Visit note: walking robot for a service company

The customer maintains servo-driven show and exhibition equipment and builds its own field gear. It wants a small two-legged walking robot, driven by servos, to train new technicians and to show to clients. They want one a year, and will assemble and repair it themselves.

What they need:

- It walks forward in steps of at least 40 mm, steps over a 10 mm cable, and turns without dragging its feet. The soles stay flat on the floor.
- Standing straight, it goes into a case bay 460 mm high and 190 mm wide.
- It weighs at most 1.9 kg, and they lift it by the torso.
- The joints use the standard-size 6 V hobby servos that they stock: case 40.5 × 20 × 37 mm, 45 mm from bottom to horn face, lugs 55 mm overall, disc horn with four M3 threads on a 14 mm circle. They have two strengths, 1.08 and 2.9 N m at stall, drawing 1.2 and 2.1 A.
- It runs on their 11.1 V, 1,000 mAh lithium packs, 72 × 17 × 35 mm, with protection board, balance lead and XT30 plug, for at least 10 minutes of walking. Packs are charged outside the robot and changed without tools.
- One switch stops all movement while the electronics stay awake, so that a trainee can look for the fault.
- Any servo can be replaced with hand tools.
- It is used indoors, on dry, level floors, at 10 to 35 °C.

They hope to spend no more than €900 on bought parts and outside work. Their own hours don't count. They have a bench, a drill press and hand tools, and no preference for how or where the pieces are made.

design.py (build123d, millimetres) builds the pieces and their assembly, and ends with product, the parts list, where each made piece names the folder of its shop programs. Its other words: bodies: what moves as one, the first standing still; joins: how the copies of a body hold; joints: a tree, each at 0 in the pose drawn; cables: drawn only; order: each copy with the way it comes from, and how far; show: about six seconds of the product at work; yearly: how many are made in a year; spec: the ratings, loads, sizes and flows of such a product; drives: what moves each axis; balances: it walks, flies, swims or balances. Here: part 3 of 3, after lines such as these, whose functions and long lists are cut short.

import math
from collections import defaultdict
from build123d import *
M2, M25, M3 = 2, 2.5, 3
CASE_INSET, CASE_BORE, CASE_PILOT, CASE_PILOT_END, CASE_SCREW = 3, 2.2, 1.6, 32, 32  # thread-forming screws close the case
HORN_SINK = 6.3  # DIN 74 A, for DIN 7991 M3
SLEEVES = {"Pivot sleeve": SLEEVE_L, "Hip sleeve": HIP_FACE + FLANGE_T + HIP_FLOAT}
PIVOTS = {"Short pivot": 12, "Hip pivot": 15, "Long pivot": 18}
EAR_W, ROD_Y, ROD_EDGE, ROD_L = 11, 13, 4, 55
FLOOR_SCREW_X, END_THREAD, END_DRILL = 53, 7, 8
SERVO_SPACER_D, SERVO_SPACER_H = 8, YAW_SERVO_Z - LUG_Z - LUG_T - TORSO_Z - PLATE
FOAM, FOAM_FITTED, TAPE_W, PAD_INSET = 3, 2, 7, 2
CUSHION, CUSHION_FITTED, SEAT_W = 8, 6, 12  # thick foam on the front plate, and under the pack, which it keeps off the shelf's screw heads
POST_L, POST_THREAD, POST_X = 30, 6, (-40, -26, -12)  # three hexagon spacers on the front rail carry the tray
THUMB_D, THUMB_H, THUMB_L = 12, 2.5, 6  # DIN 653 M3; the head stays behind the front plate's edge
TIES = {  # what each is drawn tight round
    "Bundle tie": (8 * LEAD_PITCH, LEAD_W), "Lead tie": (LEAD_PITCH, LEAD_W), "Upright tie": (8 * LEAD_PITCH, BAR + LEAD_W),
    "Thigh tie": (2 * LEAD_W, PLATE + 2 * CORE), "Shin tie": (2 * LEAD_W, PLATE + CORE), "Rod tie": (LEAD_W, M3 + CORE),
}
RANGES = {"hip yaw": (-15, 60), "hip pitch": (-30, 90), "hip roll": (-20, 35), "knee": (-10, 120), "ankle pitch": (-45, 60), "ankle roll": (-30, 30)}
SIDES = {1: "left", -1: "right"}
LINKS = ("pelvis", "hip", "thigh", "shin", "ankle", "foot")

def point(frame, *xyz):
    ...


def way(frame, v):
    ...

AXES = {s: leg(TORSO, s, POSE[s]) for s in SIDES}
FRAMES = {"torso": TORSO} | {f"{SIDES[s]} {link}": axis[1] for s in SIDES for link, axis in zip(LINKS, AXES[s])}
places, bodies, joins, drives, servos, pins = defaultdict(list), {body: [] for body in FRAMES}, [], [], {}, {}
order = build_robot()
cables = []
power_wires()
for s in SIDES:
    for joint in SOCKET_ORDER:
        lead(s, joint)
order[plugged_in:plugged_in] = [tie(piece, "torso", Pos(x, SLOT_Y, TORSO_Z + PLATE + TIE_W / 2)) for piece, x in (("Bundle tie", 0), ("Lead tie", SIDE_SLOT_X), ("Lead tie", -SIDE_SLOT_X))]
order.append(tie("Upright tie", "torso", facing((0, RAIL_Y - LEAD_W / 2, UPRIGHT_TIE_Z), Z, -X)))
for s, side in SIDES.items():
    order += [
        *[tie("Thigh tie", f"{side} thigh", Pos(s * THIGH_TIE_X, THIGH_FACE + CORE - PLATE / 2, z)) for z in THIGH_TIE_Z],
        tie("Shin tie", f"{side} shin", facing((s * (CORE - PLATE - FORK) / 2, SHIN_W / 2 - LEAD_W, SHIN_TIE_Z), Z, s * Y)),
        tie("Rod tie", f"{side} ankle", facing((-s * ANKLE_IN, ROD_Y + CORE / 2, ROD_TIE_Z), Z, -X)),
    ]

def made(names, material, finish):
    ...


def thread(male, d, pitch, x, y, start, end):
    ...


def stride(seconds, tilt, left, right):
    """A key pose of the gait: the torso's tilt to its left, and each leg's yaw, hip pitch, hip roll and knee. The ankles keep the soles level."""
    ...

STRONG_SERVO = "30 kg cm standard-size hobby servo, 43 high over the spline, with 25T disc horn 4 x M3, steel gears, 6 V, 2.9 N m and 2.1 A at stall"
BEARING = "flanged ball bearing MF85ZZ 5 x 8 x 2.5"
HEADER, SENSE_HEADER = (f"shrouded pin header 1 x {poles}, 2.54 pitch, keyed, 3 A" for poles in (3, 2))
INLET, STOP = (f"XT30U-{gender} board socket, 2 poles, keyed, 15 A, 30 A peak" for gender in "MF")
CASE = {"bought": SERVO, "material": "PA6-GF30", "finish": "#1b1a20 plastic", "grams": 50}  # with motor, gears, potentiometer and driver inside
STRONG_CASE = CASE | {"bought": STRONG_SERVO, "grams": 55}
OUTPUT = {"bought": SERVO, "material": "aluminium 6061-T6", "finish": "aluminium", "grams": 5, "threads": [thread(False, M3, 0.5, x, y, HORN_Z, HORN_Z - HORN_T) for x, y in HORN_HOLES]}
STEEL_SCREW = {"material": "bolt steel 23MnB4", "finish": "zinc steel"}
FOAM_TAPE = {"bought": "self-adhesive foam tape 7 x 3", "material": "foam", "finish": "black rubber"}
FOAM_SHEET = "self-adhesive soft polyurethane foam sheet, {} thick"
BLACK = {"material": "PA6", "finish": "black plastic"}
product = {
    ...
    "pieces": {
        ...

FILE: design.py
        **made(SLEEVES, "stainless steel 303", "steel"),
        **made(["Controller"], "FR4", "green plastic"),
        "Yaw servo case": CASE,
        "Hip servo case": STRONG_CASE,  # bought with lugs, which the builder cuts off
        "Lugged servo case": STRONG_CASE,
        "Ankle servo case": CASE,  # bought with lugs, which the builder cuts off
        "Servo output": OUTPUT,
        "Strong servo output": OUTPUT | {"bought": STRONG_SERVO},
        "Eyelet": {"bought": "flanged servo eyelet 3.1 x 4.1 x 2.5", "material": "brass C260", "finish": "nickel", "grams": 0.25},
        "Outer ring": {"bought": BEARING, "material": "bearing steel 100Cr6", "finish": "steel", "grams": 0.3},
        "Inner ring": {"bought": BEARING, "material": "bearing steel 100Cr6", "finish": "steel", "grams": 0.15},
        "Clinch nut": {"bought": "CLINCH M3"},
        **{name: {"bought": f"STUD M3x{length}", "finish": "zinc steel"} for name, length in PIVOTS.items()},
        "Pivot screw": {"bought": "ISO7045 M3x8", "finish": "zinc steel"},
        "Pivot washer": {"bought": "wide washer 3.2 x 12 x 1", "material": "mild steel S235", "finish": "zinc steel", "grams": 0.8},
        "Locknut": {"bought": "ISO10511 M3", "finish": "zinc steel"},
        "Clamp rod": {"bought": f"ROD M3x{ROD_L}", "finish": "zinc steel"},
        "Nut": {"bought": "ISO4032 M3", "finish": "zinc steel"},
        "Horn screw": {"bought": "ISO7380 M3x5", "finish": "zinc steel"},
        "Button screw": {"bought": "ISO7380 M3x6", "finish": "zinc steel"},
        "Case screw": {"bought": f"countersunk thread-forming screw for plastics 2 x {CASE_SCREW}", "grams": 0.7, "threads": [thread(True, M2, -0.9, 0, 0, 12 - CASE_SCREW, -CASE_SCREW)]} | STEEL_SCREW,
        "Screw": {"bought": "ISO7045 M3x6", "finish": "zinc steel"},
        "Long screw": {"bought": "ISO7045 M3x10", "finish": "zinc steel"},
        "Mounting screw": {"bought": "ISO7045 M3x12", "finish": "zinc steel"},
        "Lug screw": {"bought": "ISO7045 M3x14", "finish": "zinc steel"},
        "Thumb screw": {"bought": f"knurled thumb screw DIN 653 M3 x {THUMB_L}", "grams": 2.4, "threads": [thread(True, M3, 0.5, 0, 0, 0, -THUMB_L)]} | STEEL_SCREW,
        "Cradle screw": {"bought": "countersunk hexagon socket screw DIN 7991 M3 x 5", "grams": 0.35, "threads": [thread(True, M3, 0.5, 0, 0, (M3 - HORN_SINK) / 2, -5)]} | STEEL_SCREW,
        "Foot screw": {"bought": "ISO10642 M2.5x5", "finish": "zinc steel"},
        "Yaw plate screw": {"bought": "ISO10642 M2.5x8", "finish": "zinc steel"},
        "Upright screw": {"bought": "ISO10642 M3x20", "finish": "zinc steel"},
        "Spacer": {"bought": "spacer sleeve 3.2 x 5 x 4", "material": "brass C360", "finish": "brass", "grams": 0.4},
        "Servo spacer": {"bought": f"spacer sleeve 3.2 x {SERVO_SPACER_D} x {SERVO_SPACER_H:g}", "material": "aluminium 6061-T6", "finish": "aluminium", "grams": 0.6},
        "Tray post": {"bought": f"hexagon spacer M3 x {POST_L}, male and female", "material": "aluminium 6061-T6", "finish": "aluminium", "grams": 2.1, "threads": [thread(True, M3, 0.5, 0, 0, 0, -POST_THREAD), thread(False, M3, 0.5, 0, 0, POST_L, POST_L - END_THREAD)]},
        "Battery": {"bought": "lithium polymer battery 3S 11.1 V 1000 mAh 25C with balance lead, and a 20 A protection board that reads its own thermistor", "material": "ABS", "finish": "blue plastic", "grams": 85},
        "Battery pad": FOAM_TAPE | {"grams": 0.1},
        "Battery end pad": FOAM_TAPE | {"grams": 0.05},
        "Battery back pad": FOAM_TAPE | {"bought": FOAM_SHEET.format(FOAM), "grams": 0.3},
        "Battery cushion": FOAM_TAPE | {"bought": FOAM_SHEET.format(CUSHION), "grams": 0.6},
        "Battery seat": FOAM_TAPE | {"bought": FOAM_SHEET.format(CUSHION), "grams": 0.2},
        "Regulator": {"bought": "step-down regulator module, 7 to 16 V in, 6 V 20 A out, current-limited", "material": "FR4", "finish": "green plastic", "grams": 20},
        "Switch": {"bought": "round rocker switch 20 mm, snap-in, SPST 12 V DC 20 A", "grams": 6} | BLACK,
        "Fuse holder": {"bought": "in-line fuse holder with mini blade fuse 15 A", "grams": 5} | BLACK,
        "Balance plug": {"bought": "JST XH plug, 4 poles, keyed, on the battery's balance lead", "material": "PA6", "finish": "white plastic", "grams": 0.4},
        "Servo socket": {"bought": HEADER, "grams": 0.2} | BLACK,
        "Header pin": {"bought": HEADER, "material": "brass C260", "finish": "brass", "grams": 0.04},
        "Servo plug": {"bought": "servo lead plug 1 x 3, 2.54 pitch, keyed, 3 A", "grams": 0.4} | BLACK,
        "Sense socket": {"bought": SENSE_HEADER, "grams": 0.15} | BLACK,
        "Sense pin": {"bought": SENSE_HEADER, "material": "brass C260", "finish": "brass", "grams": 0.04},
        "Sense plug": {"bought": "lead plug 1 x 2, 2.54 pitch, keyed, 3 A", "grams": 0.3} | BLACK,
        "Power socket": {"bought": INLET, "material": "PA6", "finish": "yellow plastic", "grams": 0.3},
        "Power pin": {"bought": INLET, "material": "brass C260", "finish": "brass", "grams": 0.3},
        "Power plug": {"bought": "XT30U-F cable plug, 2 poles, keyed, 15 A, 30 A peak", "material": "PA6", "finish": "yellow plastic", "grams": 0.8},  # with its brass contacts
        "Stop socket": {"bought": STOP, "material": "PA6", "finish": "yellow plastic", "grams": 0.3},
        "Stop contact": {"bought": STOP, "material": "brass C260", "finish": "brass", "grams": 0.3},
        "Stop plug": {"bought": "XT30U-M cable plug, 2 poles, keyed, 15 A, 30 A peak", "material": "PA6", "finish": "yellow plastic", "grams": 0.8},  # with its brass pins
        "Battery coupling": {"bought": "XT30U plug and socket in the battery cable, 15 A", "material": "PA6", "finish": "yellow plastic", "grams": 1.6},
        "Lead coupling": {"bought": "servo lead plug in its latching extension socket, 1 x 3, 3 A", "grams": 0.8} | BLACK,
        **{name: {"bought": "cable tie 2.5 x 100, cut short", "grams": 0.1} | BLACK for name in TIES},
    },
    "bodies": bodies,
    "joins": joins,
    "joints": [
        {"name": f"{side} {joint}", "type": "hinge", "on": f"{side} {LINKS[k - 1]}" if k else "torso", "moves": f"{side} {LINKS[k]}",
         "at": list(point(FRAMES[f"{side} {LINKS[k]}"], 0, 0, 0)), "axis": list(way(AXES[s][k][0], AXES[s][k][2])), "range": [round(end - AXES[s][k][3], 1) for end in ends]}
        for s, side in SIDES.items() for k, (joint, ends) in enumerate(RANGES.items())
    ],
    "drives": drives,
    "balances": True,
    "cables": cables,
    "order": order,
    "show": [
        stride(0.7, -6, (33, 50, 12, 57), (18, 53, -18, 77)),  # weight on the right foot
        stride(0.5, -7, (7, 68, 16, 90), (19, 57, -19, 77)),  # the left lifts 20 and turns in
        stride(0.5, -6, (0, 63, 8, 65), (21, 61, -19, 75)),  # and comes down 50 ahead
        stride(0.9, 5, (21, 64, -19, 100), (2, 46, 8, 96)),  # weight on the left foot
        stride(0.5, 7, (20, 59, -19, 82), (-10, 64, 21, 104)),  # the right lifts 25
        stride(0.5, 6, (21, 67, -19, 102), (-2, 71, 10, 96)),  # and comes down 50 ahead
        stride(0.9, -6, (1, 42, 10, 74), (19, 55, -19, 76)),  # weight on the right foot
        stride(0.5, -7, (12, 59, 18, 90), (19, 55, -19, 77)),  # the left lifts 20 and turns out
        stride(0.5, -6, (33, 50, 12, 57), (18, 53, -18, 77)),  # and comes down
        {"move": {f"{side} {joint}": 0 for side in SIDES.values() for joint in RANGES}, "seconds": 0.7},  # weight on both feet
    ],
    "spec": {"grams": 1670, "volts": 11.1},
}
